**Background**

We sell motors and drives from a catalogue to builders of packaging machines, conveyors and small vehicles. They ask for a sealed brushless DC servo motor that runs from a 24 V supply and bolts straight onto gearboxes and machine plates they already use. They order in ones and tens.

**Goals**

- 370 W at 2,000 rpm, or 1.77 N m, continuously in both directions; 5.3 N m for 3 s.
- 90 % efficiency at that rating.
- Position feedback of 1,000 lines a turn, with an index and commutation signals, for an outside controller.
- IP65, in air up to 40 °C, bolted to a metal plate, with no forced air.
- Shaft loads of 400 N across at the middle of the key and 150 N along, either way; bearing life of 20,000 h.
- Cables that can be replaced with hand tools, leaving the shaft in place.

**Constraints**

- Machine face: pilot 60 h7, 3 mm high; four M6 screws on a 92 mm circle, at the corners, put in from the motor's side.
- Shaft end: 24 h6, 24.5 mm long, with its tip 30 mm from the mounting face; key 8 x 7 x 20; M5 thread in the end.
- Body within 90 mm square, and 280 mm long with the shaft. Cable entries may stand out up to 25 mm on one side.
- Mass up to 6 kg.
- 1,000 motors a year. Works cost about €300 each, with one-off tooling below €80,000.
- We have machining, winding and assembly shops. Regular suppliers offer castings, forgings, plastics, pressings, profiles, sheet metal, springs, circuit boards, magnets, heat treatment, grinding and surface finishing.

# The design

**What the bolt circle leaves**

370 W at 2,000 rpm (209 rad/s) is 1.77 N m. A smaller, faster motor with a gearhead could give that, but it adds backlash and a second product to buy, so I drive the shaft directly.

The machine face fixes the diameter. The M6 screws sit 46 mm from the axis, and their 10 mm heads reach in to 41 mm. With 0.5 mm of clearance and a 2 mm wall, a bore of 77 mm is left for the stator. The housing is 80 mm across its flats, with a scoop along each corner for the screws. Flange, shield and cover are 81.5 mm square.

Torque must then come from length. Everything except the stack takes 150 mm, so the 280 mm limit allows 130 mm of iron. A 75 mm stack would be enough for the torque. For the same voltage, though, it needs a third more turns of thinner wire in the same slots, and I estimate that it adds more copper loss than it saves in iron. I take 100 mm, which makes the motor 250 mm long.

I put the rotor inside. An outer rotor has more leverage, but its coils must shed their heat through a central post. In a sealed, fanless motor I want them against the outer wall.

**24 volts into 1.77 N m**

The stator has twelve slots and the rotor eight poles, with one coil round each tooth. That keeps the end turns shorter than a winding spread over several slots. Each coil has 17 turns of 1.1 mm wire, four coils lie in parallel in each phase, and the phases form a star. I calculate 9.8 V peak between lines per 1,000 rpm, so 19.6 V at full speed. Twenty turns would give 23 V, and the resistive drop would use up the rest.

A coil holds about 4.05 m of wire with a section of 0.95 mm². That is 0.0172 × 4.05 / 0.95 = 73 milliohms, or 37 between lines with four in parallel. Warm, the rated torque takes about 21 A.

The magnets are 3 mm thick at the crown. With 0.2 mm of glass band over them, 0.5 mm of air remains to the 42 mm stator bore. They stand in two rows, 7.5 degrees apart. Twelve slots and eight poles cog every 15 degrees, so the two rows oppose each other.

Losses decide the steel. In 0.5 mm M400-50A, rated 4.0 W/kg, I estimate 15 W in iron. With 19 W in copper, 9 W at the shaft seal and 2.5 W in the bearings that makes about 45 W, and 370 / 415 = 89 %, which is short. So both laminations are 0.35 mm M250-35A, rated 2.5 W/kg: the iron loss falls to 15 × 2.5 / 4.0 = 9.4 W, the whole to 40 W, and 370 / 410 gives 90 % with the coils near 60 °C. It means 286 sheets a stack where 0.5 mm needs 200, in dearer strip.

**A body without casting dies**

In steel, the body's roughly 1.07 kg of aluminium would weigh about 3.1 kg and take the motor past 6 kg. Die casting would need a die for each of four shapes, as well as machined seats, for 1,000 motors a year. Milling the housing from solid starts with 2.8 kg of metal for a 0.4 kg part. So the housing is an extruded 6063 profile, bored at both ends. The 6061 flange and shield are turned and then milled, and the cover is milled. Most tooling money goes to the laminations and the moulded end insulators, which are needed in quantity.

The stack is 0.1 mm larger than the bore and goes into a hot housing with retaining compound. At 90 °C the aluminium outgrows the steel by 77 × 11.5e-6 × 70 = 0.06 mm, so 0.04 mm of grip is left before tolerances. In the widest bore 0.02 mm is left at 85 °C, which holds 100 N m. A 0.05 mm fit would let go. A 2 mm pin clocks the stack, because the phase socket on the connection board must meet a window in the rear shield.

**Carrying the shaft and keeping water out**

The front bearing is a 6005, centred 14 mm behind the mounting face. The rear one is a 6203, 156 mm further back. With 400 N at the key, the front carries 400 × 187.5 / 156 = 481 N and the rear 81 N. The worst thrust on the front bearing is 150 N of pull plus 80 N from the wave washer, for an equivalent load of about 700 N. Against a rating of 11.9 kN that gives (11,900 / 700)³ = 4,900 million turns, or 41,000 h.

The front bearing is fixed. A collar and a retaining ring hold its inner ring; a shoulder and a screwed keeper hold the outer. The rear bearing floats, so the shaft can grow. Its 40 mm outside passes through the 42 mm stator bore, so the rotor goes in from the front complete. A 6204, at 47 mm, would not pass.

The C45 shaft bends by about 0.01 mm between its bearings, against 0.5 mm of air. At the 21.5 mm relief behind its collar the bending stress is 32 × 10,500 / (π × 21.5³) = 10.8 MPa. The customer's 24 mm end sets its size, not strength.

A greased FKM lip seal runs on a hardened track. Radial O-rings of 1.5 mm cord, squeezed to about 1.2 mm, close the three body joints. The body and cover screws all lie outside these rings. The cable glands have O-rings of their own.

**Feedback and cables**

Three Hall latches would serve commutation, but with four pole pairs they give only 24 states a turn. An optical disc needs closer alignment and clean air. I use a magnetic encoder chip on the axis, facing a small magnet in the shaft's tail across 1.4 mm. It gives 1,000 lines, an index and the commutation signals. Its plain outputs would pick up noise along the cable, so a line driver beside it sends the lines and the index as RS-422 pairs. The encoder's zero is set electrically at the end test, so the magnet needs no clocking. An aluminium hub holds the magnet 2.5 mm clear of the steel shaft.

Power has three 2.5 mm² cores and signals have a screened twelve-core cable, each with its own gland. Both end in keyed, latched plugs. Loops inside the cover let it be drawn back 70 mm with everything connected.

**Building round the magnets**

Bearings, seals, retaining ring, washer, key, magnets, encoder, line driver, connectors, glands, screws and the warning sign are bought. The stack is bonded, insulated, wound, joined to its board and varnished, then lowered into the hot housing. The front bearing and keeper go into the flange on the bench. The flange goes onto the finished rotor, then the retaining ring, rear bearing and magnet hub. The shield goes on the housing, and a fixture guides the rotor in against the magnets' pull. Seal, key, encoder board, plugs and cover follow, and the warning sign goes on last.

For a new cable, four screws free the cover and two notches take a screwdriver to start it. The shaft stays put. Changing a bearing means drawing the rotor, which is workshop work.

**Against the brief**

- Rated power and speed: met by calculation, about 20 V of 24 V; load test to confirm.
- 5.3 N m for 3 s: to be tested. Three times the rated current is 63 A in a conducting phase, or 63 × √(2/3) = 51 A rms, and somewhat more as the iron saturates. The phase connector is rated 65 A for 3 s, and the instructions must set that as the controller's limit.
- Efficiency of 90 %: to be tested. The estimate is 370 / 410 = 90 %, where 0.5 mm sheet would give 89 %. That leaves only about 1 W to spare, and coils as hot as an 83 °C frame use it up: 21² × 0.037 × 1.25 = 20.4 W in copper makes 41.3 W in all. A shaft seal with less friction must therefore be found before release, and the load test must measure the efficiency with the motor hot.
- Feedback: to be tested. The chip gives 1,000 lines with index and commutation, and the driver on its board sends the lines and the index down the cable.
- IP65: to be tested.
- Continuous duty at 40 °C: to be tested. About 0.077 m² of surface at 12 W/m²K gives 40 / 0.92 = 43 K, so the frame may reach 83 °C if the plate takes no heat. That is too hot to touch, so the housing carries a hot-surface warning sign, on the side where the cables leave, and the instructions must tell the builder to guard the motor wherever hands can reach it. The test must show that the shrink fit still grips.
- Shaft loads: met. The front bearing takes 481 N across and 230 N along, against a static rating of 6.55 kN. A push leaves 150 - 80 = 70 N on the keeper's three M3 screws. The shaft's 10.8 MPa, even tripled for the notch, is 32 MPa, where C45 bears over 200 MPa in rotating bending.
- Bearing life: to be tested. Fatigue allows 41,000 h at the front bearing, but near 85 °C an ordinary grease may not last 20,000 h. Both bearings are therefore ordered with a polyurea grease made for 150 °C, and its life must still be worked out at the temperature measured. The lip seal will need changing earlier.
- Cable replacement: met, with four screws and two plugs that unlatch by hand. The plugs, 21 and 14 mm long, don't pass the glands' 10 and 7 mm bores, so a new cable is threaded first and its crimped contacts then pushed into the plug.
- Machine face and shaft end: met as given.
- Size: met, 81.5 mm square and 250 mm long, with glands standing out 18 mm. The cables need more room beyond them to bend.
- Mass: met on an estimate of 5.0 kg; to be weighed.
- Cost and tooling: not costed. The profile, the parts machined without dies and the bought bearings and connectors serve them; the thin sheet adds cost. Suppliers' prices and our shop hours must be added up against €300 and €80,000 before release.

Two more weak spots are mine. The housing wall is only 1.5 mm at the middle of each face, where the shrink fit stresses it most, so the first housings must be measured after shrinking. The balance rings' holes hold little putty, so the rotor has to come out nearly balanced as built. Its likely unbalance must be worked out first, and the rings given larger holes if the putty can't correct it.

design.py (build123d, millimetres) builds the pieces and their assembly, and ends with product, the parts list, where each made piece names the folder of its shop programs. Its other words: bodies: what moves as one, the first standing still; joins: how the copies of a body hold; joints: a tree, each at 0 in the pose drawn; flexible: thin and springy; cables: drawn only; order: each copy with the way it comes from, and how far; show: about six seconds of the product at work; stands: false if it is held, hung or bolted down; mounted: what a wall, door or bench holds; in_place: wound, tied or threaded where it sits; yearly: how many are made in a year; spec: the ratings, loads, sizes and flows of such a product; drives: what moves each axis. Part 1 of 2:

FILE: design.py
"""Brushless DC servo motor: 81.5 square frame, 24 V, 370 W at 2000 rpm, 12 slots, 8 poles, 1000 line encoder.

Pieces are built with z along the shaft and y up. A name that ends in _AT is a station along the
shaft, measured from the mounting face.
"""
from math import cos, pi, radians, sin, tan

from build123d import *


# Body
WIDTH = 81.5
CLIP = 4
FLANGE_T = 9
HOUSING_L = 161
SHIELD_T = 10
COVER_L = 40
SHIELD_AT = -FLANGE_T - HOUSING_L
COVER_AT = SHIELD_AT - SHIELD_T
LEAD_IN, SEAL_LEAD_ANGLE = 0.5, 30
EDGE = 0.3

# Mounting face: pilot 60 h7, four M6 on a 92 circle
PILOT_D, PILOT_H = 60, 3
MOUNT_PCD, MOUNT_D = 92, 6.6

# Screws, ISO 4762; all screws and studs go in with medium threadlocker
BODY_PCD, BODY_ANGLE = 84, 30
COVER_SQUARE = 70
BODY_SCREW_L, COVER_SCREW_L, KEEPER_SCREW_L = 16, 45, 8
M4_CLEAR, M4_SINK_D, M4_SINK_H = 4.5, 7.5, 4.5
M3_CLEAR = 3.4
PITCH = {3: 0.5, 4: 0.7, 5: 0.8, 12: 1.5, 16: 1.5}
BODY_TAP, BODY_DRILL = 13.5, 16
M3_TAP, M3_DRILL = 7.5, 9.5

# Housing profile; grooves are (place across the face, width, depth)
HOUSING_W = 80
FACE_W, SCOOP_R, CORNER_R = 52, 9, 0.4
GROOVES = [(-8.5, 2, 0.6), (8.5, 2, 0.6), (-17.5, 3, 2), (17.5, 3, 2), (-22.5, 3.4, 4)]
BORE_D, RAW_BORE_D = 77, 76.2
SIGN_W, SIGN_T, SIGN_R = 25, 0.5, 2  # stiff enough to lie across the two shallow grooves

# Spigots, with radial grooves for O-rings of 1.5 cord, which go in with silicone grease
SPIGOT_L, SPIGOT_PLAY = 6, 0.03
CORD, GROOVE_W, GROOVE_DEPTH = 1.5, 2, 1.2
COVER_BORE_D, COVER_ROOM_D, COVER_FLOOR, RIM_ID = 74, 73.4, 3, 68
PRY_X, PRY_W, PRY_IN, PRY_L, PRY_R = 22, 10, 3.5, 1.5, 2.5  # two notches under the cover take a screwdriver
SEAL_LEAD_L = LEAD_IN / tan(radians(SEAL_LEAD_ANGLE))

# Bearings as (bore, outside, width, inner ring's outside): 6005-2Z fixed, 6203-2Z floating, both with polyurea grease for 150 C
FRONT_BEARING, REAR_BEARING = (25, 47, 12, 32), (17, 40, 12, 24.4)
FRONT_BEARING_AT = -8  # its outer face
KEEPER_AT = FRONT_BEARING_AT - FRONT_BEARING[2]
REAR_BEARING_AT = SHIELD_AT + SPIGOT_L
FLOAT_PLAY = 0.02
BOSS_D, CLIP_ROOM_D, CLIP_ROOM_L, WEB_D = 66, 42, 2, 31
KEEPER_T, KEEPER_OD, KEEPER_ID, KEEPER_PCD = 2, 62, 41, 54
KEEPER_PLAY, KEEPER_SUNK = 0.3, 1.5  # a recess in the boss centres the keeper
KEEPER_NIP = 0.15  # the outer ring stands proud of its boss, so that the keeper clamps it
BOSS_AT = KEEPER_AT + KEEPER_NIP
BOSS_END_AT = BOSS_AT - KEEPER_SUNK
WAVE_OD, WAVE_ID, WAVE_T, WAVE_FREE, WAVE_ROOM, WAVE_SUNK = 39, 33, 0.5, 3.2, 2, 0.2  # 80 N as fitted
CIRCLIP_T, CIRCLIP_WALL, CIRCLIP_GROOVE_D, CIRCLIP_GROOVE_W = 1.2, 2.4, 23.9, 1.3  # groove to DIN 471
SEAL_D, SEAL_W, SEAL_SUNK = 35, 7, 0.5  # DIN 3760; packed with grease between and behind its lips, on a track of 50 HRC

# Rear shield: of its two pockets, one goes through as a window for the phase connector
SHIELD_HOLE_D = 20
POCKET_R, POCKET_W, POCKET_ARC, SHIELD_WEB, WINDOW_ANGLE = 28.2, 11, 60, 3, 180

# Stator: a pin in the housing's underside runs in a notch behind one tooth, and clocks the stack
SLOTS = 12
SHEET_T, SHEETS = 0.35, 286
STACK_L = SHEETS * SHEET_T
STACK_AT = -45
STACK_END_AT = STACK_AT - STACK_L
SHRINK_FIT = 0.1  # 0.02 is left in the widest bore at 85 C, which holds 100 N m
STATOR_ANGLE, DOWEL_X, DOWEL_IN = 18, 12, 5
DOWEL_D, DOWEL_L, DOWEL_FIT, NOTCH_PLAY = 2, 5, 0.02, 0.2
DOWEL_AT = STACK_END_AT + DOWEL_IN
STATOR_BORE_D, TOOTH_W, MOUTH_W = 42, 6, 2.8
SLOT_FROM, SLOT_TO, SLOT_R, TIP_R = 22.6, 34, 0.8, 0.3
PEG_PCD, PEG_HOLE_D, PEG_D, PEG_L = 72, 2.2, 1.9, 1.5
PEG_ANGLES = (0, 150, 210)  # uneven, so that insulators and connection board go on one way only
LINER_T, LINER_FROM, WEDGE_W, WEDGE_T = 0.25, 23, 5.3, 0.8
INSULATOR_OD, INSULATOR_ID, INSULATOR_T, INSULATOR_PLAY, DRAFT = 75, 42.4, 2, 0.1, 1
LINER_L = STACK_L + 2 * INSULATOR_T  # liners and wedges run on through both insulators: 2 mm of creepage to the iron
FENCE_ID, FENCE_T, FENCE_H, LUG_T, LUG_H, SADDLE_WALL = 69.2, 1.5, 14, 1.3, 8, 1.5
TAB_W, TAB_H, TAB_PLAY = 3, 2, 0.3
HALF_SLOT = 180 / SLOTS

# Winding: 17 turns a tooth, four coils in parallel a phase, in star; 9.8 V peak a 1000 rpm, 0.089 N m/A, 37 milliohms, all cold.
# Hot, at 2000 rpm and 1.77 N m, it takes 21 A at 20 V of the 24, and the motor loses 40 W. Rows count inward from the yoke.
# Each layer lies in the grooves of the one below. Neighbouring coils leave a lane of 2.55 over the enamel for the 2.2 needle.
WIRE_D, WIRE_PITCH, LAYER_PITCH, FIRST_ROW = 1.1, 1.2, 1.05, 33.15
LAYER_ROWS = (range(0, 8), range(6, 0, -1), range(0, 3))
CROSSING_LIFT, WIRE_END_L = 0.8, 1
# Behind the end turns the finish steps outward, so that all 24 solder joints lie on one circle, outside the phase socket.
JOG_BEHIND, JOG_OUT, JOG_ANGLE, JOG_R = 9, 3.3, 45, 1.7
BOARD_T = 1.6
RING_BOARD_OD, RING_BOARD_ID, COIL_HOLE_D = 74, 44, 1.5
RING_BOARD_AT = STACK_END_AT - FENCE_H

# Rotor
POLES, SKEW = 8, 7.5
CORE_D, CORE_BORE_D, RIB_W, RIB_H = 34.6, 22, 1, 0.7
TONGUE_W, TONGUE_R, KEYSEAT_W, KEYSEAT_R = 3.9, 9.5, 4, 9.2
MAGNET_T, MAGNET_EDGE, MAGNET_ARC = 3, 1, 41
MAGNET_PLAY = 0.55  # each half core is stacked to 50 +-0.25, and the magnets are ground to +-0.1
MAGNET_L = STACK_L / 2 - MAGNET_PLAY
ROTOR_D = CORE_D + 2 * MAGNET_T
BAND_T, BAND_LAP = 0.2, 4
BALANCE_T, BALANCE_PCD, BALANCE_HOLE_D, BALANCE_HOLE_L = 5, 34, 3.5, 2.8
ROTOR_ANGLE = -20

# Shaft: end 24 h6 with a DIN 6885 key and a tapped 60 degree centre; its step stops a hub 2.5 clear of the pilot
TIP_AT, OUTPUT_D, OUTPUT_L, TIP_CHAMFER = 30, 24, 24.5, 0.8
END_THREAD, CENTRE_D = 5, 5.8
END_TAP, END_DRILL = 12.5, 17
TAIL_CENTRE_D, TAIL_BORE_D, TAIL_REAM, TAIL_DRILL, REAM_STOCK = 8, 6, 9, 10, 0.2
KEY_W, KEY_H, KEY_L, KEY_DEPTH, KEY_AT, KEY_FIT = 8, 7, 20, 4, 17.5, 0.03
SEAL_TRACK_D, JOURNAL_FIT, CORE_FIT = 24.95, 0.01, 0.04
COLLAR_D, NECK_D = 30, 21.5
RELIEF_W, RELIEF_DEPTH = 1.3, 0.25
COLLAR_AT = STACK_AT + BALANCE_T
NECK_AT = STACK_END_AT - BALANCE_T - 1
END_AT = REAR_BEARING_AT - REAR_BEARING[2] - LEAD_IN

# Feedback: a magnetic encoder on the axis faces a two-pole magnet on the shaft's tail, across 1.4 of air. It gives A, B and Z
# (1000 lines, 4000 counts a turn) and the Hall signals U, V and W. The magnet may stand at any angle: at the end test a direct
# current pulls the rotor onto phase U, and that angle is burnt into the encoder as its zero.
HUB_D, HUB_L, HUB_STEM_L, HUB_FIT = 12, 5, 8, 0.03
SENSOR_MAGNET_D, SENSOR_MAGNET_T, GLUE_PLAY = 6, 2.5, 0.05
# Chips as (body, leads a side, pitch, lead from side to side): TSSOP-14 and SOIC-16
ENCODER_CHIP, DRIVER_CHIP = ((4.4, 5, 1.1), 7, 0.65, (6.4, 0.25, 0.2)), ((3.9, 9.9, 1.75), 8, 1.27, (6, 0.4, 0.2))
DRIVER_XY = (13, 6)
SPACER_D, SPACER_L, SMALL_BORE, WASHER_D, WASHER_T = 6, 4, 3.2, 7, 0.5
STUD_L, STUD_IN = 16, 5
HALL_BOARD_PLAY, HALL_BOARD_FLAT, HALL_SCREW_R = 0.2, 19, 27
HALL_BOARD_OD = RIM_ID - HALL_BOARD_PLAY
HALL_BOARD_ANGLE = WINDOW_ANGLE - 90
HALL_FACE_AT = COVER_AT - SPACER_L - BOARD_T

# Both connectors are keyed and latched, stand on a board, and plug in from behind. Sizes are (length, width, header's height, mated height).
CONNECTOR_WALL, CONTACT_GRIP = 0.7, 0.04
CATCH_H, CATCH_RAMP, CATCH_LAND, HOOK_LAP = 0.9, 2, 0.5, 0.6
LATCH_W, LATCH_T, LATCH_GAP, LATCH_ROOT, LATCH_PAD = 4, 1, 1.2, 1.5, 4
# Signals: JST PUD, two rows of six
HEADER_SIZE, HEADER_FLOOR, HEADER_CATCH = (14, 6.8, 9.6, 12.1), 2, 3
HEADER_XY, HEADER_ROW, HEADER_PITCH, HEADER_PIN_D, HEADER_HOLE_D = (13, -9), 6, 2, 0.6, 0.75
# Phases: after the high-current Universal MATE-N-LOK
CONNECTOR_SIZE, CONNECTOR_FLOOR, CONNECTOR_CATCH, CONNECTOR_KEY = (21, 7.6, 17, 32), 5, 13, 1.5
CONNECTOR_R, CONTACT_PITCH, CONTACT_D, CONTACT_L, CRIMP_L = 27.5, 6.35, 2.1, 10, 6
FOOT_X, FOOT_W, FOOT_H, TAIL_D, TAIL_HOLE_D, TAIL_L = 9, 1.6, 1.5, 1.6, 2, 2.8

# Glands to EN 62444, as (thread, across flats, height, cable); each seals on the cover with an O-ring
POWER_GLAND, SIGNAL_GLAND = (16, 19, 18, 9), (12, 15, 17, 6)
GLAND_X, GLAND_IN = 13.5, 20
GLAND_HEX_H, GLAND_NECK_H, NUT_HEX_H = 3.5, 3.5, 5
GLAND_THREAD_L, GLAND_CORD, GLAND_GROOVE_W, GLAND_GROOVE_H = 6, 1, 1.2, 0.8
GLAND_AT = COVER_AT - GLAND_IN

# Service loops in the cover: it can be drawn back 70 with both cables clamped and plugged in
CORE_WIRE_D, SIGNAL_BUNDLE_D, SHEATH_IN = 3.2, 3.6, 3
LOOP_R, LOOP_BEND, LOOP_PITCH, SIGNAL_LOOP_R, SIGNAL_BEND = 26.5, 10, 4.2, 17, 11

UP = (Align.CENTER, Align.CENTER, Align.MIN)
DOWN = (Align.CENTER, Align.CENTER, Align.MAX)
FROM_AXIS = (Align.MIN, Align.CENTER)


def polar(r, angle):
    return r * cos(radians(angle)), r * sin(radians(angle))


BODY_SCREWS = [polar(BODY_PCD / 2, BODY_ANGLE + 90 * k) for k in range(4)]
MOUNT_HOLES = [polar(MOUNT_PCD / 2, 45 + 90 * k) for k in range(4)]
COVER_SCREWS = [(x * COVER_SQUARE / 2, y * COVER_SQUARE / 2) for x, y in ((1, 1), (-1, 1), (-1, -1), (1, -1))]
KEEPER_SCREWS = [polar(KEEPER_PCD / 2, 90 + 120 * k) for k in range(3)]
HALL_SCREWS = [polar(HALL_SCREW_R, HALL_BOARD_ANGLE + 180 * k) for k in range(2)]
CONTACT_X = [k * CONTACT_PITCH for k in (-1, 0, 1)]
TAILS = [tuple(Vector(CONNECTOR_R, x).rotate(Axis.Z, WINDOW_ANGLE - STATOR_ANGLE))[:2] for x in CONTACT_X]
PEGS = [polar(PEG_PCD / 2, a) for a in PEG_ANGLES]
BALANCE_HOLES = [polar(BALANCE_PCD / 2, 360 * (k + 0.5) / POLES) for k in range(POLES)]
GLANDS = [(GLAND_X, POWER_GLAND), (-GLAND_X, SIGNAL_GLAND)]


# ---------------------------------------------------------------- shared sketches and cutters

def half_section(points):
    """A closed outline of (diameter, z), to revolve about z."""
    with BuildSketch(Plane.XZ) as section:
        with BuildLine():
            Polyline([(d / 2, z) for d, z in points], close=True)
        make_face()
    return section.sketch


def annulus(outside, inside, z=0):
    with BuildSketch(Plane.XY.offset(z)) as ring:
        Circle(outside / 2)
        Circle(inside / 2, mode=Mode.SUBTRACT)
    return ring.sketch


def frame_square(z=0):
    """The outline of flange, shield and cover."""
    with BuildSketch(Plane.XY.offset(z)) as square:
        Rectangle(WIDTH, WIDTH)
        chamfer(square.vertices(), CLIP)
    return square.sketch


def spigot(bore, root, way):
    """(diameter, z) of a spigot for that bore, from its root to its end, with the O-ring's groove."""
    d, floor, land = bore - SPIGOT_PLAY, bore - 2 * GROOVE_DEPTH, (SPIGOT_L - GROOVE_W) / 2
    steps = [(d, 0), (d, land), (floor, land), (floor, land + GROOVE_W), (d, land + GROOVE_W),
             (d, SPIGOT_L - LEAD_IN), (d - 2 * LEAD_IN, SPIGOT_L)]
    return [(d, root + way * z) for d, z in steps]


def drilled_hole(d, depth):
    """From z = 0 downward, with the drill's point."""
    with BuildPart() as hole:
        revolve(half_section([(0, 0), (d, 0), (d, -depth), (0, -depth - d / 2 / tan(radians(59)))]), Axis.Z)
    return hole.part


def tapped_hole(d, tap, drill):
    with BuildPart() as hole:
        add(drilled_hole(d - PITCH[d], drill))
        Cylinder(d / 2, tap, align=DOWN)
    return hole.part


def centre_depth(d):
    """Of a 60 degree centre with that mouth."""
    return d / 2 / tan(radians(30))


def facing(z, way, points):
    """Places on the face at z that looks along +z (way 1) or -z (way -1)."""
    return [Location((x, y, z), (0 if way > 0 else 180, 0, 0)) for x, y in points]


def slot_half_width(s, inset=0):
    """Half the width of a stator slot at s from the axis."""
    return s * tan(radians(HALF_SLOT)) - (TOOTH_W / 2 + inset) / cos(radians(HALF_SLOT))


def slot(inset=0):
    """A stator slot along x with its mouth."""
    near, far = SLOT_FROM, SLOT_TO - inset
    with BuildSketch() as outline:
        Polygon((near, -slot_half_width(near, inset)), (far, -slot_half_width(far, inset)),
                (far, slot_half_width(far, inset)), (near, slot_half_width(near, inset)), align=None)
        fillet(outline.vertices().group_by(Axis.X)[-1], SLOT_R - inset)
        fillet(outline.vertices().group_by(Axis.X)[0], TIP_R)
        with Locations((STATOR_BORE_D / 2, 0)):
            Rectangle(2 * (SLOT_FROM + 1) - STATOR_BORE_D, MOUTH_W)
    return outline.sketch


def dowel_notch(play):
    """In the stator's coordinates: the way that the housing's pin takes along the stack."""
    with BuildSketch() as notch:
        with Locations(Rot(0, 0, -STATOR_ANGLE) * Pos(DOWEL_X, -HOUSING_W / 2)):
            RectangleRounded(DOWEL_D + play, 2 * DOWEL_L + play, TIP_R)
    return notch.sketch


def tab_sectors(inside, width):
    """Three strips that run outward from that diameter, in line with the pegs."""
    with BuildSketch() as strips:
        with Locations(*[Rot(0, 0, a) * Pos(inside / 2, 0) for a in PEG_ANGLES]):
            Rectangle(2 * width, width, align=FROM_AXIS)
    return strips.sketch


# ---------------------------------------------------------------- body

FLANGE_OUTSIDE = [(PILOT_D - 2 * EDGE, PILOT_H), (PILOT_D, PILOT_H - EDGE), (PILOT_D, 0)]
FLANGE_INSIDE = [*spigot(BORE_D, -FLANGE_T, -1), (BOSS_D, -FLANGE_T - SPIGOT_L),
                 (BOSS_D, BOSS_END_AT + EDGE), (BOSS_D - 2 * EDGE, BOSS_END_AT)]
RECESS_D = KEEPER_OD + KEEPER_PLAY
BEARING_SEAT = [(RECESS_D + 2 * EDGE, BOSS_END_AT), (RECESS_D, BOSS_END_AT + EDGE), (RECESS_D, BOSS_AT),
                (FRONT_BEARING[1] + 2 * LEAD_IN, BOSS_AT), (FRONT_BEARING[1], BOSS_AT + LEAD_IN),
                (FRONT_BEARING[1], FRONT_BEARING_AT), (CLIP_ROOM_D, FRONT_BEARING_AT),
                (CLIP_ROOM_D, FRONT_BEARING_AT + CLIP_ROOM_L), (WEB_D, FRONT_BEARING_AT + CLIP_ROOM_L)]
SEAL_AT = PILOT_H - SEAL_SUNK - SEAL_W
SEAL_SEAT = [(SEAL_D + 2 * LEAD_IN, PILOT_H), (SEAL_D, PILOT_H - LEAD_IN), (SEAL_D, SEAL_AT), (WEB_D, SEAL_AT)]


def make_front_flange():
    """Origin on the mounting face, which is masked from the anodising and stays bright."""
    with BuildPart() as flange:
        extrude(frame_square(), -FLANGE_T)
        revolve(half_section([(0, PILOT_H), *FLANGE_OUTSIDE, *FLANGE_INSIDE, (0, BOSS_END_AT)]), Axis.Z)
        revolve(half_section([(0, PILOT_H), *SEAL_SEAT, *BEARING_SEAT[::-1], (0, BOSS_END_AT)]), Axis.Z, mode=Mode.SUBTRACT)
        with Locations(*MOUNT_HOLES):
            CounterSinkHole(MOUNT_D / 2, MOUNT_D / 2 + LEAD_IN, counter_sink_angle=90)
        with Locations(*BODY_SCREWS):
            CounterBoreHole(M4_CLEAR / 2, M4_SINK_D / 2, M4_SINK_H)
        with Locations(*facing(BOSS_AT, -1, KEEPER_SCREWS)):
            add(tapped_hole(3, M3_TAP, M3_DRILL), mode=Mode.SUBTRACT)
    return flange.part


def housing_profile():
    """The extruded section; its pattern repeats every quarter turn."""
    with BuildSketch() as quarter:
        with Locations((FACE_W / 2, FACE_W / 2)):
            Rectangle(FACE_W, FACE_W, align=Align.MIN)
        fillet(quarter.vertices().sort_by_distance((0, 0, 0))[0], SCOOP_R)
        for place, width, depth in GROOVES:
            with Locations((HOUSING_W / 2 - depth, place)):
                SlotOverall(2 * depth + width, width, align=FROM_AXIS)
    with BuildSketch() as profile:
        Rectangle(HOUSING_W, HOUSING_W)
        with PolarLocations(0, 4):
            add(quarter.sketch, mode=Mode.SUBTRACT)
        fillet([corner for corner in profile.vertices() if max(abs(corner.X), abs(corner.Y)) > HOUSING_W / 2 - 0.01], CORNER_R)
        Circle(RAW_BORE_D / 2, mode=Mode.SUBTRACT)
    return profile.sketch


SPIGOT_SEAT_L = SPIGOT_L + 1
STATOR_SEAT_L = STACK_AT - SHIELD_AT


def make_housing():
    """Origin on the front end. Bored from behind up to a shoulder for the stator."""
    with BuildPart() as housing:
        extrude(housing_profile(), -HOUSING_L)
        for z, way, length in ((0, 1, SPIGOT_SEAT_L), (-HOUSING_L, -1, STATOR_SEAT_L)):
            seat = [(0, 0), (BORE_D + 2 * LEAD_IN, 0), (BORE_D, SEAL_LEAD_L), (BORE_D, length), (0, length)]
            revolve(half_section([(d, z - way * deep) for d, deep in seat]), Axis.Z, mode=Mode.SUBTRACT)
            with Locations(*facing(z, way, BODY_SCREWS)):
                add(tapped_hole(4, BODY_TAP, BODY_DRILL), mode=Mode.SUBTRACT)
        with BuildSketch(Plane.XZ):
            with Locations((DOWEL_X, DOWEL_AT + FLANGE_T)):
                Circle((DOWEL_D - DOWEL_FIT) / 2)
        extrude(amount=HOUSING_W / 2, mode=Mode.SUBTRACT)
    return housing.part


FLOAT_D = REAR_BEARING[1] + FLOAT_PLAY
WAVE_FLOOR = SPIGOT_L - REAR_BEARING[2] - WAVE_ROOM
FLOAT_SEAT = [(FLOAT_D + 2 * LEAD_IN, SPIGOT_L), (FLOAT_D, SPIGOT_L - LEAD_IN), (FLOAT_D, WAVE_FLOOR), (SHIELD_HOLE_D, WAVE_FLOOR)]


def make_rear_shield():
    """Origin on the face that meets the housing. The rim's bore centres the Hall board."""
    rim_end = -SHIELD_T - SPIGOT_L
    with BuildPart() as shield:
        extrude(frame_square(), -SHIELD_T)
        revolve(half_section([(0, SPIGOT_L), *spigot(BORE_D, 0, 1)[::-1], *spigot(COVER_BORE_D, -SHIELD_T, -1),
                              (RIM_ID + 2 * EDGE, rim_end), (RIM_ID, rim_end + EDGE), (RIM_ID, -SHIELD_T), (0, -SHIELD_T)]), Axis.Z)
        revolve(half_section([(0, SPIGOT_L), *FLOAT_SEAT, (SHIELD_HOLE_D, -SHIELD_T), (0, -SHIELD_T)]), Axis.Z, mode=Mode.SUBTRACT)
        for angle, web in ((WINDOW_ANGLE, 0), (WINDOW_ANGLE - 180, SHIELD_WEB)):
            with BuildSketch(Plane.XY.offset(SPIGOT_L)):
                SlotArc(CenterArc((0, 0), POCKET_R, angle - POCKET_ARC / 2, POCKET_ARC, mode=Mode.PRIVATE), POCKET_W)
            extrude(amount=web - SHIELD_T - SPIGOT_L, mode=Mode.SUBTRACT)
        with Locations(*facing(-SHIELD_T, -1, BODY_SCREWS)):
            CounterBoreHole(M4_CLEAR / 2, M4_SINK_D / 2, M4_SINK_H)
        with Locations(*COVER_SCREWS):
            Hole(4 / 2)
        with Locations(*facing(-SHIELD_T, -1, HALL_SCREWS)):
            add(tapped_hole(3, M3_TAP, M3_DRILL), mode=Mode.SUBTRACT)
    return shield.part


def make_rear_cover():
    """Origin on the open face."""
    floor = COVER_FLOOR - COVER_L
    with BuildPart() as cover:
        extrude(frame_square(), -COVER_L)
        revolve(half_section([(0, 0), (COVER_BORE_D + 2 * LEAD_IN, 0), (COVER_BORE_D, -SEAL_LEAD_L), (COVER_BORE_D, -SPIGOT_SEAT_L),
                              (COVER_ROOM_D, -SPIGOT_SEAT_L), (COVER_ROOM_D, floor), (0, floor)]), Axis.Z, mode=Mode.SUBTRACT)
        with Locations(*facing(-COVER_L, -1, COVER_SCREWS)):
            CounterBoreHole(M4_CLEAR / 2, M4_SINK_D / 2, M4_SINK_H)
        with BuildSketch(Plane.XZ):
            for x, (thread, *_) in GLANDS:
                with Locations((x, -GLAND_IN)):
                    Circle(thread / 2)
        extrude(amount=-WIDTH / 2, mode=Mode.SUBTRACT)
        with BuildSketch():
            with Locations((PRY_X, -WIDTH / 2), (-PRY_X, -WIDTH / 2)):
                RectangleRounded(PRY_W, 2 * PRY_IN, PRY_R)
        extrude(amount=-PRY_L, mode=Mode.SUBTRACT)
    return cover.part


def make_bearing_keeper():
    """Clamps the front bearing's outer ring"""
    with BuildPart() as keeper:
        extrude(annulus(KEEPER_OD, KEEPER_ID), KEEPER_T)
        with Locations(*KEEPER_SCREWS):
            Hole(M3_CLEAR / 2)
    return keeper.part


# ---------------------------------------------------------------- stator

def make_stator_lamination():
    """Self-bonding electrical steel M250-35A, with a tooth along x"""
    with BuildPart() as sheet:
        with BuildSketch():
            add(annulus(BORE_D + SHRINK_FIT, STATOR_BORE_D))
            with PolarLocations(0, SLOTS, HALF_SLOT):
                add(slot(), mode=Mode.SUBTRACT)
            with Locations(*PEGS):
                Circle(PEG_HOLE_D / 2, mode=Mode.SUBTRACT)
            add(dowel_notch(NOTCH_PLAY), mode=Mode.SUBTRACT)
        extrude(amount=SHEET_T)
    return sheet.part


def liner_line():
    """The corners of a liner's middle line, in a slot along x."""
    inset = LINER_T / 2
    side = [(s, slot_half_width(s, inset)) for s in (LINER_FROM, SLOT_TO - inset)]
    return [*side, *((s, -t) for s, t in side[::-1])]


def make_slot_liner():
    """Creased polyester film"""
    with BuildPart() as liner:
        with BuildSketch():
            with BuildLine():
                FilletPolyline(liner_line(), radius=SLOT_R - LINER_T / 2)
            trace(line_width=LINER_T)
        extrude(amount=LINER_L)
    return liner.part


def make_slot_wedge():
    """Shuts a slot under the tooth tips"""
    with BuildPart() as wedge:
        Box(WEDGE_W, LINER_L, WEDGE_T, align=UP)
    return wedge.part


def make_end_insulator():
    """Stands on the stack at z = 0: a round saddle over each tooth between a lug and the fence, whose tabs hold the connection board"""
    lug_r, fence_r, saddle_r = INSULATOR_ID / 2 + LUG_T, FENCE_ID / 2, TOOTH_W / 2 - INSULATOR_PLAY
    crown = INSULATOR_T + TOOTH_W / 2 + LINER_T
    lean = 2 * (FENCE_H - INSULATOR_T) * tan(radians(DRAFT))
    with BuildPart() as saddle:
        with BuildSketch(Plane.YZ.offset(lug_r - LUG_T / 2)):
            SlotOverall(2 * crown, 2 * saddle_r, rotation=90)
            with Locations((0, INSULATOR_T)):
                Rectangle(TOOTH_W, 2 * crown, align=(Align.CENTER, Align.MAX), mode=Mode.SUBTRACT)
        extrude(amount=fence_r + FENCE_T / 2 - lug_r)
    with BuildPart() as hollow:
        with BuildSketch(Plane.YZ.offset(lug_r + SADDLE_WALL / 2)):
            SlotOverall(2 * (crown - SADDLE_WALL), 2 * (saddle_r - SADDLE_WALL), rotation=90)
        extrude(amount=fence_r - lug_r - SADDLE_WALL)
    with BuildPart() as insulator:
        with BuildSketch():
            add(annulus(INSULATOR_OD, INSULATOR_ID))
            with PolarLocations(0, SLOTS, HALF_SLOT):
                add(slot(-INSULATOR_PLAY), mode=Mode.SUBTRACT)
            add(dowel_notch(3 * NOTCH_PLAY), mode=Mode.SUBTRACT)
        extrude(amount=INSULATOR_T)
        with BuildSketch(Plane.XY.offset(INSULATOR_T)):
            add(annulus(2 * lug_r, INSULATOR_ID))
            with PolarLocations(0, SLOTS, HALF_SLOT):
                Rectangle(fence_r, MOUTH_W, align=FROM_AXIS, mode=Mode.SUBTRACT)
        extrude(amount=LUG_H - INSULATOR_T, taper=DRAFT)
        revolve(half_section([(FENCE_ID, INSULATOR_T), (FENCE_ID + 2 * FENCE_T, INSULATOR_T),
                              (FENCE_ID + 2 * FENCE_T - lean, FENCE_H), (FENCE_ID + lean, FENCE_H)]), Axis.Z)
        with BuildSketch(Plane.XY.offset(FENCE_H)):
            add(annulus(FENCE_ID + 2 * FENCE_T - lean, FENCE_ID + lean))
            add(tab_sectors(FENCE_ID, TAB_W), mode=Mode.INTERSECT)
        extrude(amount=TAB_H)
        with PolarLocations(0, SLOTS):
            add(saddle.part)
            add(hollow.part, mode=Mode.SUBTRACT)
        with Locations(*PEGS):
            Cylinder(PEG_D / 2, PEG_L, align=DOWN)
    return insulator.part


COIL_END = -FENCE_H - BOARD_T - WIRE_END_L
PASS_LAYERS = [layer for layer, rows in enumerate(LAYER_ROWS) for _ in range(2 * len(rows))]


def coil_sides():
    """Where the wire passes through the slots, as (x, y), in the order of winding."""
    return [(FIRST_ROW - (row + layer / 2) * WIRE_PITCH, side * (TOOTH_W / 2 + LINER_T + WIRE_D / 2 + layer * LAYER_PITCH))
            for layer, rows in enumerate(LAYER_ROWS) for row in rows for side in (1, -1)]


def coil_levels():
    """The z at which each pass begins and the last one ends. Behind the stack the layers cross, and each stands further out."""
    turns = [-INSULATOR_T - (a + b) * CROSSING_LIFT if k % 2 else STACK_L + INSULATOR_T for k, (a, b) in enumerate(zip(PASS_LAYERS, PASS_LAYERS[1:]))]
    return [COIL_END, *turns, COIL_END]


def coil_finish():
    """The corners of the last pass, which runs rearward through the jog to the connection board."""
    (x, y), jog_end = coil_sides()[-1], -JOG_BEHIND - JOG_OUT / tan(radians(JOG_ANGLE))
    return [(x, y, coil_levels()[-2]), (x, y, -JOG_BEHIND), (x + JOG_OUT, y, jog_end), (x + JOG_OUT, y, COIL_END)]


def make_coil():
    """Enamelled wire, needle-wound round the tooth along x; the stack runs from z = 0 up, and both ends leave behind it"""
    sides, levels = coil_sides(), coil_levels()
    with BuildPart() as coil:
        with BuildLine() as wire:
            for k, side in enumerate(sides[:-1]):
                Line((*side, levels[k]), (*side, levels[k + 1]))
                TangentArc((*side, levels[k + 1]), (*sides[k + 1], levels[k + 1]), tangent=(0, 0, -1 if k % 2 else 1))
            FilletPolyline(coil_finish(), radius=JOG_R)
        with BuildSketch(Plane((*sides[0], COIL_END))):
            Circle(WIRE_D / 2)
        sweep(path=wire.wire())
    return coil.part


def coil_ends():
    """For each tooth, where its coil's start and finish pass the connection board."""
    ends = coil_sides()[0], coil_finish()[-1]
    return [[tuple(Vector(p).rotate(Axis.Z, 360 * k / SLOTS))[:2] for p in ends] for k in range(SLOTS)]


def make_connection_board():
    """Joins the twelve coils into a star, and carries the phase socket"""
    with BuildPart() as board:
        with BuildSketch() as outline:
            add(annulus(RING_BOARD_OD, RING_BOARD_ID))
            add(tab_sectors(FENCE_ID - TAB_PLAY, TAB_W + TAB_PLAY), mode=Mode.SUBTRACT)
            fillet(outline.vertices().filter_by(lambda corner: RING_BOARD_ID + 1 < 2 * Vector(corner).length < RING_BOARD_OD - 1), LEAD_IN)
        extrude(amount=BOARD_T)
        with Locations(*[p for ends in coil_ends() for p in ends]):
            Hole(COIL_HOLE_D / 2)
        with Locations(*TAILS):
            Hole(TAIL_HOLE_D / 2)
    return board.part


# ---------------------------------------------------------------- rotor

def shaft_front():
    """(diameter, z) from the tip to the collar."""
    journal, step, groove = FRONT_BEARING[0] + JOURNAL_FIT, TIP_AT - OUTPUT_L, FRONT_BEARING_AT + CIRCLIP_GROOVE_W
    relief = FRONT_BEARING[0] - 2 * RELIEF_DEPTH
    return [(OUTPUT_D - 2 * TIP_CHAMFER, TIP_AT), (OUTPUT_D, TIP_AT - TIP_CHAMFER), (OUTPUT_D, step), (SEAL_TRACK_D, step - 2 * LEAD_IN),
            (SEAL_TRACK_D, groove), (CIRCLIP_GROOVE_D, groove), (CIRCLIP_GROOVE_D, FRONT_BEARING_AT), (journal, FRONT_BEARING_AT),
            (journal, KEEPER_AT + RELIEF_W), (relief, KEEPER_AT + RELIEF_W), (relief, KEEPER_AT), (COLLAR_D, KEEPER_AT)]


def shaft_rear():
    """(diameter, z) from the tail to the collar."""
    journal, seat = REAR_BEARING[0] + JOURNAL_FIT, CORE_BORE_D + CORE_FIT
    small, large = REAR_BEARING[0] - 2 * RELIEF_DEPTH, CORE_BORE_D - 2 * RELIEF_DEPTH
    return [(REAR_BEARING[0] - 2 * LEAD_IN, END_AT), (journal, END_AT + 2 * LEAD_IN),
            (journal, REAR_BEARING_AT - RELIEF_W), (small, REAR_BEARING_AT - RELIEF_W), (small, REAR_BEARING_AT),
            (NECK_D, REAR_BEARING_AT), (NECK_D, NECK_AT - 2 * LEAD_IN), (seat, NECK_AT),
            (seat, COLLAR_AT - RELIEF_W), (large, COLLAR_AT - RELIEF_W), (large, COLLAR_AT), (COLLAR_D, COLLAR_AT)]


def make_shaft():
    """Origin in the plane of the mounting face; keyway and keyseat face +x."""
    with BuildPart() as shaft:
        revolve(half_section([(0, TIP_AT), *shaft_front(), *shaft_rear()[::-1], (0, END_AT)]), Axis.Z)
        with Locations((0, 0, TIP_AT)):
            add(tapped_hole(END_THREAD, END_TAP, END_DRILL), mode=Mode.SUBTRACT)
        with Locations(*facing(END_AT, -1, [(0, 0)])):
            add(drilled_hole(TAIL_BORE_D - REAM_STOCK, TAIL_DRILL), mode=Mode.SUBTRACT)
            Cylinder(TAIL_BORE_D / 2, TAIL_REAM, align=DOWN, mode=Mode.SUBTRACT)
        for z, way, d in ((TIP_AT, 1, CENTRE_D), (END_AT, -1, TAIL_CENTRE_D)):
            revolve(half_section([(0, z), (d, z), (0, z - way * centre_depth(d))]), Axis.Z, mode=Mode.SUBTRACT)
        with BuildSketch(Plane.YZ.offset(OUTPUT_D / 2 - KEY_DEPTH)):
            with Locations((0, KEY_AT)):
                SlotOverall(KEY_L, KEY_W - KEY_FIT, rotation=90)
        with BuildSketch(Plane.YZ.offset(KEYSEAT_R)):
            with Locations((0, (STACK_AT + REAR_BEARING_AT) / 2)):
                SlotCenterToCenter(STACK_AT - REAR_BEARING_AT, KEYSEAT_W, rotation=90)
        extrude(amount=OUTPUT_D / 2, mode=Mode.SUBTRACT)
    return shaft.part


def make_rotor_lamination():
    """The poles stand half the skew off the tongue, so that the half stack that is turned over makes the whole skew"""
    with BuildPart() as sheet:
        with BuildSketch():
            Circle(CORE_D / 2)
            with PolarLocations(0, POLES, (SKEW + 360 / POLES) / 2):
                Rectangle(CORE_D / 2 + RIB_H, RIB_W, align=FROM_AXIS)
            Circle(CORE_BORE_D / 2, mode=Mode.SUBTRACT)
            with Locations((TONGUE_R, 0)):
                Rectangle(TONGUE_W, TONGUE_W, align=FROM_AXIS)
        extrude(amount=SHEET_T)
    return sheet.part


def make_balance_ring():
    """Closes the core; its holes take the balancing putty"""
    with BuildPart() as ring:
        extrude(annulus(ROTOR_D, CORE_BORE_D), BALANCE_T)
        chamfer(ring.edges().filter_by(GeomType.CIRCLE), EDGE)
        with Locations(*facing(BALANCE_T, 1, BALANCE_HOLES)):
            add(drilled_hole(BALANCE_HOLE_D, BALANCE_HOLE_L), mode=Mode.SUBTRACT)
    return ring.part


HUB_STEM_D = TAIL_BORE_D + HUB_FIT
HUB_HEAD = [(HUB_D - 2 * EDGE, -HUB_L), (HUB_D, EDGE - HUB_L), (HUB_D, 0)]
HUB_STEM = [(HUB_STEM_D - 2 * LEAD_IN, HUB_STEM_L), (HUB_STEM_D, HUB_STEM_L - LEAD_IN), (HUB_STEM_D, 0)]
HUB_POCKET_D = SENSOR_MAGNET_D + GLUE_PLAY
HUB_POCKET = [(HUB_POCKET_D + 2 * EDGE, -HUB_L), (HUB_POCKET_D, EDGE - HUB_L), (HUB_POCKET_D, SENSOR_MAGNET_T - HUB_L)]


def make_sensor_hub():
    """Pressed into the shaft's tail up to its head, at z = 0; holds the encoder's magnet clear of the steel"""
    with BuildPart() as hub:
        revolve(half_section([(0, SENSOR_MAGNET_T - HUB_L), *HUB_POCKET[::-1], *HUB_HEAD, *HUB_STEM[::-1], (0, HUB_STEM_L)]), Axis.Z)
    return hub.part


def make_hall_board():
    """The encoder's board. Its parts face the shaft and its header the cover, so that it shuts the turning hub off from the leads"""
    with BuildPart() as board:
        with BuildSketch():
            Circle(HALL_BOARD_OD / 2)
            with Locations((0, HALL_BOARD_FLAT)):
                Rectangle(HALL_BOARD_OD, HALL_BOARD_OD, align=(Align.CENTER, Align.MIN), mode=Mode.SUBTRACT)
        extrude(amount=BOARD_T)
        with PolarLocations(HALL_SCREW_R, 2):
            Hole(M3_CLEAR / 2)
        with Locations(HEADER_XY):
            with GridLocations(HEADER_PITCH, HEADER_PITCH, 2, HEADER_ROW):
                Hole(HEADER_HOLE_D / 2)
    return board.part


# ---------------------------------------------------------------- bought parts

def make_sleeve(outside, inside, length):
    """Spacers, washers and the rotor's band."""
    with BuildPart() as sleeve:
        extrude(annulus(outside, inside), length)
    return sleeve.part


def make_pin(d, length):
    """The dowel, and the encoder's magnet."""
    with BuildPart() as pin:
        Cylinder(d / 2, length, align=UP)
        chamfer(pin.edges().filter_by(GeomType.CIRCLE), 0.2)
    return pin.part


def make_magnet():
    """A crowned pole segment about +x"""
    r, half = CORE_D / 2, MAGNET_ARC / 2
    with BuildPart() as magnet:
        with BuildSketch():
            with BuildLine():
                seat = ThreePointArc(polar(r, -half), (r, 0), polar(r, half))
                crown = ThreePointArc(polar(r + MAGNET_EDGE, -half), (r + MAGNET_T, 0), polar(r + MAGNET_EDGE, half))
                Line(seat @ 0, crown @ 0)
                Line(seat @ 1, crown @ 1)
            make_face()
        extrude(amount=MAGNET_L)
    return magnet.part


def make_bearing_ring(size, outer):
    """The outer ring is drawn as one with its shields and its row of balls, which runs in the inner ring's raceway"""
    bore, outside, width, split = size
    pitch_r, ball_r = (bore + outside) / 4, 0.15 * (outside - bore)
    with BuildPart() as ring:
        extrude(annulus(outside, split + 0.4) if outer else annulus(split, bore), width)
        rims = ring.edges().filter_by(GeomType.CIRCLE).group_by(SortBy.RADIUS)
        chamfer(rims[-1 if outer else 0], EDGE)
        with Locations((0, 0, width / 2)):
            Torus(pitch_r, ball_r - 0.04 * outer, mode=Mode.ADD if outer else Mode.SUBTRACT)
    return ring.part


def make_circlip():
    """Seated in its groove. It has no lugs, and so passes the flange's web on a mandrel; its two turns are drawn as one"""
    with BuildPart() as clip:
        with BuildSketch():
            add(annulus(CIRCLIP_GROOVE_D + 2 * CIRCLIP_WALL, CIRCLIP_GROOVE_D))
            Rectangle(CIRCLIP_GROOVE_D, CIRCLIP_WALL, align=FROM_AXIS, mode=Mode.SUBTRACT)
        extrude(amount=CIRCLIP_T)
    return clip.part


def make_wave_washer():
    """Three waves, squeezed from their free height, and drawn a little into the bearing and the shield."""
    rise = (WAVE_ROOM - WAVE_T) / 2 + WAVE_SUNK
    rims = [Edge.make_spline([Vector(*polar(d / 2, a), rise * cos(radians(3 * a))) for a in range(0, 360, 15)], periodic=True)
            for d in (WAVE_ID, WAVE_OD)]
    with BuildPart() as washer:
        add(Solid.extrude(Face.make_surface_from_curves(*rims), (0, 0, WAVE_T)))
    return washer.part


def make_shaft_seal():
    """Lip seal 25 x 35 x 7, with the groove between its case and its dust lip outward."""
    lip = SEAL_TRACK_D - 0.5
    with BuildPart() as seal:
        revolve(half_section([(SEAL_D, 0), (SEAL_D, SEAL_W), (32.4, SEAL_W), (32, 5.6), (30, 5.6), (29.4, SEAL_W), (SEAL_TRACK_D, SEAL_W),
                              (SEAL_TRACK_D, 6.4), (26.6, 5), (lip, 1.8), (26, 0.6), (28.4, 0.6), (28.4, 4.2), (31.6, 4.2), (31.6, 0)]), Axis.Z)
    return seal.part


def make_o_ring(inside, cord):
    with BuildPart() as ring:
        Torus((inside + cord) / 2, cord / 2)
    return ring.part


def make_key():
    with BuildPart() as key:
        with BuildSketch(Plane.YZ):
            SlotOverall(KEY_L, KEY_W, rotation=90)
        extrude(amount=KEY_H)
    return key.part


def make_cap_screw(d, length):
    head, socket = {3: (5.5, 2.5), 4: (7, 3)}[d]
    with BuildPart() as screw:
        revolve(half_section([(0, d), (head - 0.2 * d, d), (head, 0.9 * d), (head, 0), (d, 0),
                              (d, 0.12 * d - length), (0.77 * d, -length), (0, -length)]), Axis.Z)
        with BuildSketch(Plane.XY.offset(d)):
            RegularPolygon(socket / 2, 6, major_radius=False)
        extrude(amount=-0.55 * d, mode=Mode.SUBTRACT)
    return screw.part


def make_set_screw(length):
    with BuildPart() as screw:
        Cylinder(3 / 2, length, align=DOWN)
        chamfer(screw.edges().sort_by(Axis.Z)[0], 0.35)
        with BuildSketch():
            RegularPolygon(1.5 / 2, 6, major_radius=False)
        extrude(amount=-1.6, mode=Mode.SUBTRACT)
    return screw.part


def make_lock_nut():
    """M3, with a nylon insert."""
    with BuildPart() as nut:
        with BuildSketch():
            RegularPolygon(5.5 / 2, 6, major_radius=False)
        extrude(amount=2.4)
        Cylinder(5.2 / 2, 4, align=UP)
        fillet(nut.edges().group_by(Axis.Z)[-1], 0.4)
        Hole(3 / 2)
    return nut.part


def make_gland(size):
    """Body and domed nut, done up; it bears on z = 0, round the groove for its O-ring."""
    thread, flats, height, cable = size
    nut, mouth, corners = GLAND_HEX_H + GLAND_NECK_H, cable + 2, flats / cos(pi / 6)
    with BuildPart() as gland:
        for z, h in ((0, GLAND_HEX_H), (nut, NUT_HEX_H)):
            with BuildSketch(Plane.XY.offset(z)):
                RegularPolygon(flats / 2, 6, major_radius=False, rotation=90)
            extrude(amount=h)
        revolve(half_section([(0, 0), (flats, 0), (corners, 0.6), (corners, GLAND_HEX_H - 0.6), (flats, GLAND_HEX_H), (flats, nut),
                              (corners, nut + 0.6), (corners, nut + NUT_HEX_H - 0.6), (flats, nut + NUT_HEX_H), (0, nut + NUT_HEX_H)]),
                Axis.Z, mode=Mode.INTERSECT)
        with Locations((0, 0, nut + NUT_HEX_H)):
            Cylinder(flats / 2 - 0.1, height - nut - NUT_HEX_H, align=UP)
        fillet(gland.edges().group_by(Axis.Z)[-1], (flats - mouth) / 2 - 0.6)
        with Locations((0, 0, -GLAND_THREAD_L)):
            Cylinder(thread / 2, GLAND_THREAD_L + nut, align=UP)
        revolve(half_section([(0, height), (mouth, height), (mouth, nut), (cable + 1, nut), (cable + 1, -GLAND_THREAD_L), (0, -GLAND_THREAD_L)]),
                Axis.Z, mode=Mode.SUBTRACT)
        extrude(annulus(thread + 2 * GLAND_GROOVE_W, thread), GLAND_GROOVE_H, mode=Mode.SUBTRACT)
    return gland.part


def make_gland_insert(size):
    """The rubber that the nut closes on the cable."""
    _, _, height, cable = size
    nut = GLAND_HEX_H + GLAND_NECK_H
    with BuildPart() as insert:
        extrude(annulus(cable + 2, cable, nut), height - nut - LEAD_IN)
    return insert.part


def make_chip(body, leads, pitch, lead):
    """The encoder, and its line driver."""
    with BuildPart() as chip:
        Box(*body, align=UP)
        with GridLocations(0, pitch, 1, leads):
            Box(*lead, align=UP)
    return chip.part


def make_warning_sign():
    """Lies on the housing, below the rims of flange and shield."""
    with BuildPart() as sign:
        with BuildSketch():
            RectangleRounded(SIGN_W, SIGN_W, SIGN_R)
        extrude(amount=SIGN_T)
    return sign.part


def catch(wall, z):
    """A ramp on a header's wall at x = wall, square underneath at z."""
    with BuildPart() as ramp:
        with BuildSketch(Plane.XZ):
            Polygon((wall, z), (wall + CATCH_H, z), (wall + CATCH_H, z + CATCH_LAND), (wall, z + CATCH_LAND + CATCH_RAMP), align=None)
        extrude(amount=LATCH_W / 2, both=True)
    return ramp.part


def latch(wall, z, root):
    """A plug's arm, which hooks under that catch. Pressing its pad rocks it about its root, and frees the hook."""
    inner, tip, end = wall + LATCH_GAP, wall + CATCH_H - HOOK_LAP, root + LATCH_ROOT + LATCH_PAD
    with BuildPart() as arm:
        with BuildSketch(Plane.XZ):
            Polygon((inner, z - CATCH_RAMP), (inner + LATCH_T, z - CATCH_RAMP), (inner + LATCH_T, end), (inner, end), (inner, root + LATCH_ROOT),
                    (wall, root + LATCH_ROOT), (wall, root), (inner, root), (inner, z), (tip, z), (tip, z - CATCH_LAND), align=None)
        extrude(amount=LATCH_W / 2, both=True)
    return arm.part


def connector_section(z, inset=0):
    """The two clipped corners key it."""
    length, width, *_ = CONNECTOR_SIZE
    with BuildSketch(Plane.XY.offset(z)) as section:
        Rectangle(length - 2 * inset, width - 2 * inset)
        chamfer(section.vertices().group_by(Axis.Y)[-1], CONNECTOR_KEY)
    return section.sketch


def make_phase_socket():
    """Three pins in a shroud with a catch at each end; its feet hold it off the board."""
    length, width, height, _ = CONNECTOR_SIZE
    with BuildPart() as socket:
        extrude(connector_section(FOOT_H), height - FOOT_H)
        extrude(connector_section(CONNECTOR_FLOOR, CONNECTOR_WALL), height, mode=Mode.SUBTRACT)
        with PolarLocations(FOOT_X, 2):
            Box(FOOT_W, width - 2 * CONNECTOR_KEY, FOOT_H, align=UP)
        with PolarLocations(0, 2):
            add(catch(length / 2, CONNECTOR_CATCH))
        with Locations(*[(x, 0, CONNECTOR_FLOOR) for x in CONTACT_X]):
            Cylinder((CONTACT_D + CONTACT_GRIP) / 2, CONTACT_L, align=UP)
            Cylinder(TAIL_D / 2, CONNECTOR_FLOOR + TAIL_L, align=DOWN)
    return socket.part


def make_phase_plug():
    """In the socket's coordinates, as mated; the pads of its latches stand out behind the shield's rim."""
    length, _, height, mated = CONNECTOR_SIZE
    with BuildPart() as plug:
        extrude(connector_section(CONNECTOR_FLOOR, CONNECTOR_WALL + 0.1), height - CONNECTOR_FLOOR)
        extrude(connector_section(height), mated - height)
        with PolarLocations(0, 2):
            add(latch(length / 2, CONNECTOR_CATCH, mated - LATCH_ROOT - LATCH_PAD))
        with Locations(*[(x, 0, CONNECTOR_FLOOR) for x in CONTACT_X]):
            Cylinder(CONTACT_D / 2, CONTACT_L + 1, align=UP, mode=Mode.SUBTRACT)
        with Locations(*[(x, 0, mated) for x in CONTACT_X]):
            Hole(CORE_WIRE_D / 2 + 0.1, CRIMP_L)
    return plug.part


def header_room(z, grip=0):
    """The header's hollow with its keyway, which the plug fills."""
    length, width, *_ = HEADER_SIZE
    with BuildSketch(Plane.XY.offset(z)) as room:
        Rectangle(width - 2 * CONNECTOR_WALL + grip, length - 2 * CONNECTOR_WALL + grip)
        Rectangle(width / 2, length / 2, align=(Align.MAX, Align.CENTER))
    return room.sketch


def make_hall_header():
    length, width, height, _ = HEADER_SIZE
    with BuildPart() as header:
        Box(width, length, height, align=UP)
        extrude(header_room(HEADER_FLOOR), height, mode=Mode.SUBTRACT)
        add(catch(width / 2, HEADER_CATCH))
        with GridLocations(HEADER_PITCH, HEADER_PITCH, 2, HEADER_ROW):
            Cylinder(HEADER_PIN_D / 2, TAIL_L, align=DOWN)
    return header.part


def make_hall_plug():
    length, width, height, mated = HEADER_SIZE
    with BuildPart() as plug:
        extrude(header_room(HEADER_FLOOR, CONTACT_GRIP), height - HEADER_FLOOR)
        with Locations((0, 0, height)):
            Box(width, length, mated - height, align=UP)
        add(latch(width / 2, HEADER_CATCH, mated - LATCH_ROOT))
        with Locations((0, 0, mated)):
            with GridLocations(HEADER_PITCH, HEADER_PITCH, 2, HEADER_ROW):
                Hole(HEADER_PITCH / 3, mated - height)
    return plug.part


# ---------------------------------------------------------------- places

MOTOR = Plane((0, 0, WIDTH / 2), x_dir=(0, 1, 0), z_dir=(1, 0, 0)).location
ROTOR = MOTOR * Rot(0, 0, ROTOR_ANGLE)
TEETH = [360 * k / SLOTS for k in range(SLOTS)]
STATOR = MOTOR * Rot(0, 0, STATOR_ANGLE)
HALL_BOARD = Rot(0, 0, HALL_BOARD_ANGLE) * Pos(0, 0, HALL_FACE_AT)
HEADER = HALL_BOARD * Pos(*HEADER_XY) * Rot(0, 180, 0)
CONNECTOR = Rot(0, 0, WINDOW_ANGLE + 90) * Pos(0, -CONNECTOR_R, RING_BOARD_AT - BOARD_T) * Rot(180, 0, 0)


def gland_place(x):
    return MOTOR * Pos(x, WIDTH / 2, GLAND_AT) * Rot(-90, 0, 0)

if __name__ == "__main__":
    stator_sheet, rotor_sheet, coil, magnet = make_stator_lamination(), make_rotor_lamination(), make_coil(), make_magnet()
    liner, wedge, insulator, balance_ring = make_slot_liner(), make_slot_wedge(), make_end_insulator(), make_balance_ring()
    body_screw, cover_screw = make_cap_screw(4, BODY_SCREW_L), make_cap_screw(4, COVER_SCREW_L)
    keeper_screw, stud, nut = make_cap_screw(3, KEEPER_SCREW_L), make_set_screw(STUD_L), make_lock_nut()
    spacer, washer = make_sleeve(SPACER_D, SMALL_BORE, SPACER_L), make_sleeve(WASHER_D, SMALL_BORE, WASHER_T)
    body_o_ring = make_o_ring(BORE_D - 2 * CORD, CORD)
    rear_bearing = Pos(0, 0, REAR_BEARING_AT - REAR_BEARING[2])
    assembly = Compound(children=[
        MOTOR * Pos(0, 0, -FLANGE_T) * make_housing(),  # Housing-1
        MOTOR * make_front_flange(),  # Front flange-1
        MOTOR * Pos(0, 0, SHIELD_AT) * make_rear_shield(),  # Rear shield-1
        MOTOR * Pos(0, 0, COVER_AT) * make_rear_cover(),  # Rear cover-1
        MOTOR * Pos(0, 0, KEEPER_AT - KEEPER_T) * make_bearing_keeper(),  # Bearing keeper-1
        MOTOR * Pos(DOWEL_X, -HOUSING_W / 2, DOWEL_AT) * Rot(-90, 0, 0) * make_pin(DOWEL_D, DOWEL_L),  # Stator pin-1
        *[STATOR * Pos(0, 0, STACK_AT - (k + 1) * SHEET_T) * stator_sheet for k in range(SHEETS)],  # Stator lamination
        *[STATOR * Pos(0, 0, STACK_END_AT - INSULATOR_T) * Rot(0, 0, a + HALF_SLOT) * liner for a in TEETH],  # Slot liner
        *[STATOR * Rot(0, 0, a + HALF_SLOT) * Plane.YZ.location * Pos(0, STACK_AT - STACK_L / 2, SLOT_FROM) * wedge for a in TEETH],  # Slot wedge
        STATOR * Pos(0, 0, STACK_AT) * insulator,  # End insulator-1
        STATOR * Pos(0, 0, STACK_END_AT) * Rot(180, 0, 0) * insulator,  # End insulator-2
        *[STATOR * Pos(0, 0, STACK_END_AT) * Rot(0, 0, a) * coil for a in TEETH],  # Coil
        STATOR * Pos(0, 0, RING_BOARD_AT - BOARD_T) * make_connection_board(),  # Connection board-1
        ROTOR * make_shaft(),  # Shaft-1
        ROTOR * Pos(OUTPUT_D / 2 - KEY_DEPTH, 0, KEY_AT) * make_key(),  # Key-1
        *[ROTOR * Pos(0, 0, STACK_AT - (k + 1) * SHEET_T) * rotor_sheet for k in range(SHEETS // 2)],  # Rotor lamination
        *[ROTOR * Pos(0, 0, STACK_AT - k * SHEET_T) * Rot(180, 0, 0) * rotor_sheet for k in range(SHEETS // 2, SHEETS)],  # Rotor lamination
        *[ROTOR * Pos(0, 0, STACK_AT - MAGNET_PLAY / 2 - MAGNET_L) * Rot(0, 0, 360 * k / POLES + SKEW / 2) * magnet for k in range(POLES)],  # Magnet
        *[ROTOR * Pos(0, 0, STACK_END_AT + MAGNET_PLAY / 2) * Rot(0, 0, 360 * k / POLES - SKEW / 2) * magnet for k in range(POLES)],  # Magnet
        ROTOR * Pos(0, 0, STACK_AT) * balance_ring,  # Balance ring-1
        ROTOR * Pos(0, 0, STACK_END_AT) * Rot(180, 0, 0) * balance_ring,  # Balance ring-2
        ROTOR * Pos(0, 0, STACK_END_AT - BAND_LAP) * make_sleeve(ROTOR_D + 2 * BAND_T, ROTOR_D, STACK_L + 2 * BAND_LAP),  # Rotor band-1
        ROTOR * Pos(0, 0, KEEPER_AT) * make_bearing_ring(FRONT_BEARING, False),  # Front bearing inner ring-1
        MOTOR * Pos(0, 0, KEEPER_AT) * make_bearing_ring(FRONT_BEARING, True),  # Front bearing outer ring-1
        ROTOR * rear_bearing * make_bearing_ring(REAR_BEARING, False),  # Rear bearing inner ring-1
        MOTOR * rear_bearing * make_bearing_ring(REAR_BEARING, True),  # Rear bearing outer ring-1
        ROTOR * Pos(0, 0, FRONT_BEARING_AT) * make_circlip(),  # Circlip-1
        MOTOR * Pos(0, 0, SHIELD_AT + WAVE_FLOOR + (WAVE_ROOM - WAVE_T) / 2) * make_wave_washer(),  # Wave washer-1
        MOTOR * Pos(0, 0, SEAL_AT) * make_shaft_seal(),  # Shaft seal-1
        *[MOTOR * Pos(0, 0, z) * body_o_ring for z in (-FLANGE_T - SPIGOT_L / 2, SHIELD_AT + SPIGOT_L / 2)],  # Body O-ring
        MOTOR * Pos(0, 0, COVER_AT - SPIGOT_L / 2) * make_o_ring(COVER_BORE_D - 2 * CORD, CORD),  # Cover O-ring-1
        ROTOR * Pos(0, 0, END_AT) * make_sensor_hub(),  # Sensor hub-1
        ROTOR * Pos(0, 0, END_AT - HUB_L) * make_pin(SENSOR_MAGNET_D, SENSOR_MAGNET_T),  # Sensor magnet-1
        MOTOR * HALL_BOARD * make_hall_board(),  # Hall board-1
        MOTOR * HALL_BOARD * Pos(0, 0, BOARD_T) * make_chip(*ENCODER_CHIP),  # Encoder-1
        MOTOR * HALL_BOARD * Pos(*DRIVER_XY, BOARD_T) * make_chip(*DRIVER_CHIP),  # Line driver-1
        MOTOR * HEADER * make_hall_header(),  # Hall header-1
        MOTOR * HEADER * make_hall_plug(),  # Hall plug-1
        *[MOTOR * place * spacer for place in facing(COVER_AT, -1, HALL_SCREWS)],  # Spacer
        *[MOTOR * place * washer for place in facing(HALL_FACE_AT, -1, HALL_SCREWS)],  # Washer
        *[MOTOR * place * stud for place in facing(COVER_AT + STUD_IN - STUD_L, -1, HALL_SCREWS)],  # Stud
        *[MOTOR * place * nut for place in facing(HALL_FACE_AT - WASHER_T, -1, HALL_SCREWS)],  # Lock nut
        MOTOR * CONNECTOR * make_phase_socket(),  # Phase socket-1
        MOTOR * CONNECTOR * make_phase_plug(),  # Phase plug-1
        *[MOTOR * place * keeper_screw for place in facing(KEEPER_AT - KEEPER_T, -1, KEEPER_SCREWS)],  # Keeper screw
        *[MOTOR * place * body_screw for place in facing(-M4_SINK_H, 1, BODY_SCREWS)],  # Body screw
        *[MOTOR * place * body_screw for place in facing(COVER_AT + M4_SINK_H, -1, BODY_SCREWS)],  # Body screw
        *[MOTOR * place * cover_screw for place in facing(COVER_AT - COVER_L + M4_SINK_H, -1, COVER_SCREWS)],  # Cover screw
        gland_place(GLAND_X) * make_gland(POWER_GLAND),  # Power gland-1
        gland_place(GLAND_X) * make_gland_insert(POWER_GLAND),  # Power gland insert-1
        gland_place(GLAND_X) * Pos(0, 0, GLAND_GROOVE_H / 2) * make_o_ring(POWER_GLAND[0], GLAND_CORD),  # Power gland O-ring-1
        gland_place(-GLAND_X) * make_gland(SIGNAL_GLAND),  # Signal gland-1
        gland_place(-GLAND_X) * make_gland_insert(SIGNAL_GLAND),  # Signal gland insert-1
        gland_place(-GLAND_X) * Pos(0, 0, GLAND_GROOVE_H / 2) * make_o_ring(SIGNAL_GLAND[0], GLAND_CORD),  # Signal gland O-ring-1
        MOTOR * Pos(0, HOUSING_W / 2, -FLANGE_T - HOUSING_L / 2) * Rot(-90, 0, 0) * make_warning_sign(),  # Warning sign-1
    ])


# ---------------------------------------------------------------- product

def copies(name, last, first=1):
    return [f"{name}-{k}" for k in range(first, last + 1)]


def point(x, y, z):
    """From the motor's coordinates to the product's."""
    return [round(v, 2) for v in (z, x, y + WIDTH / 2)]
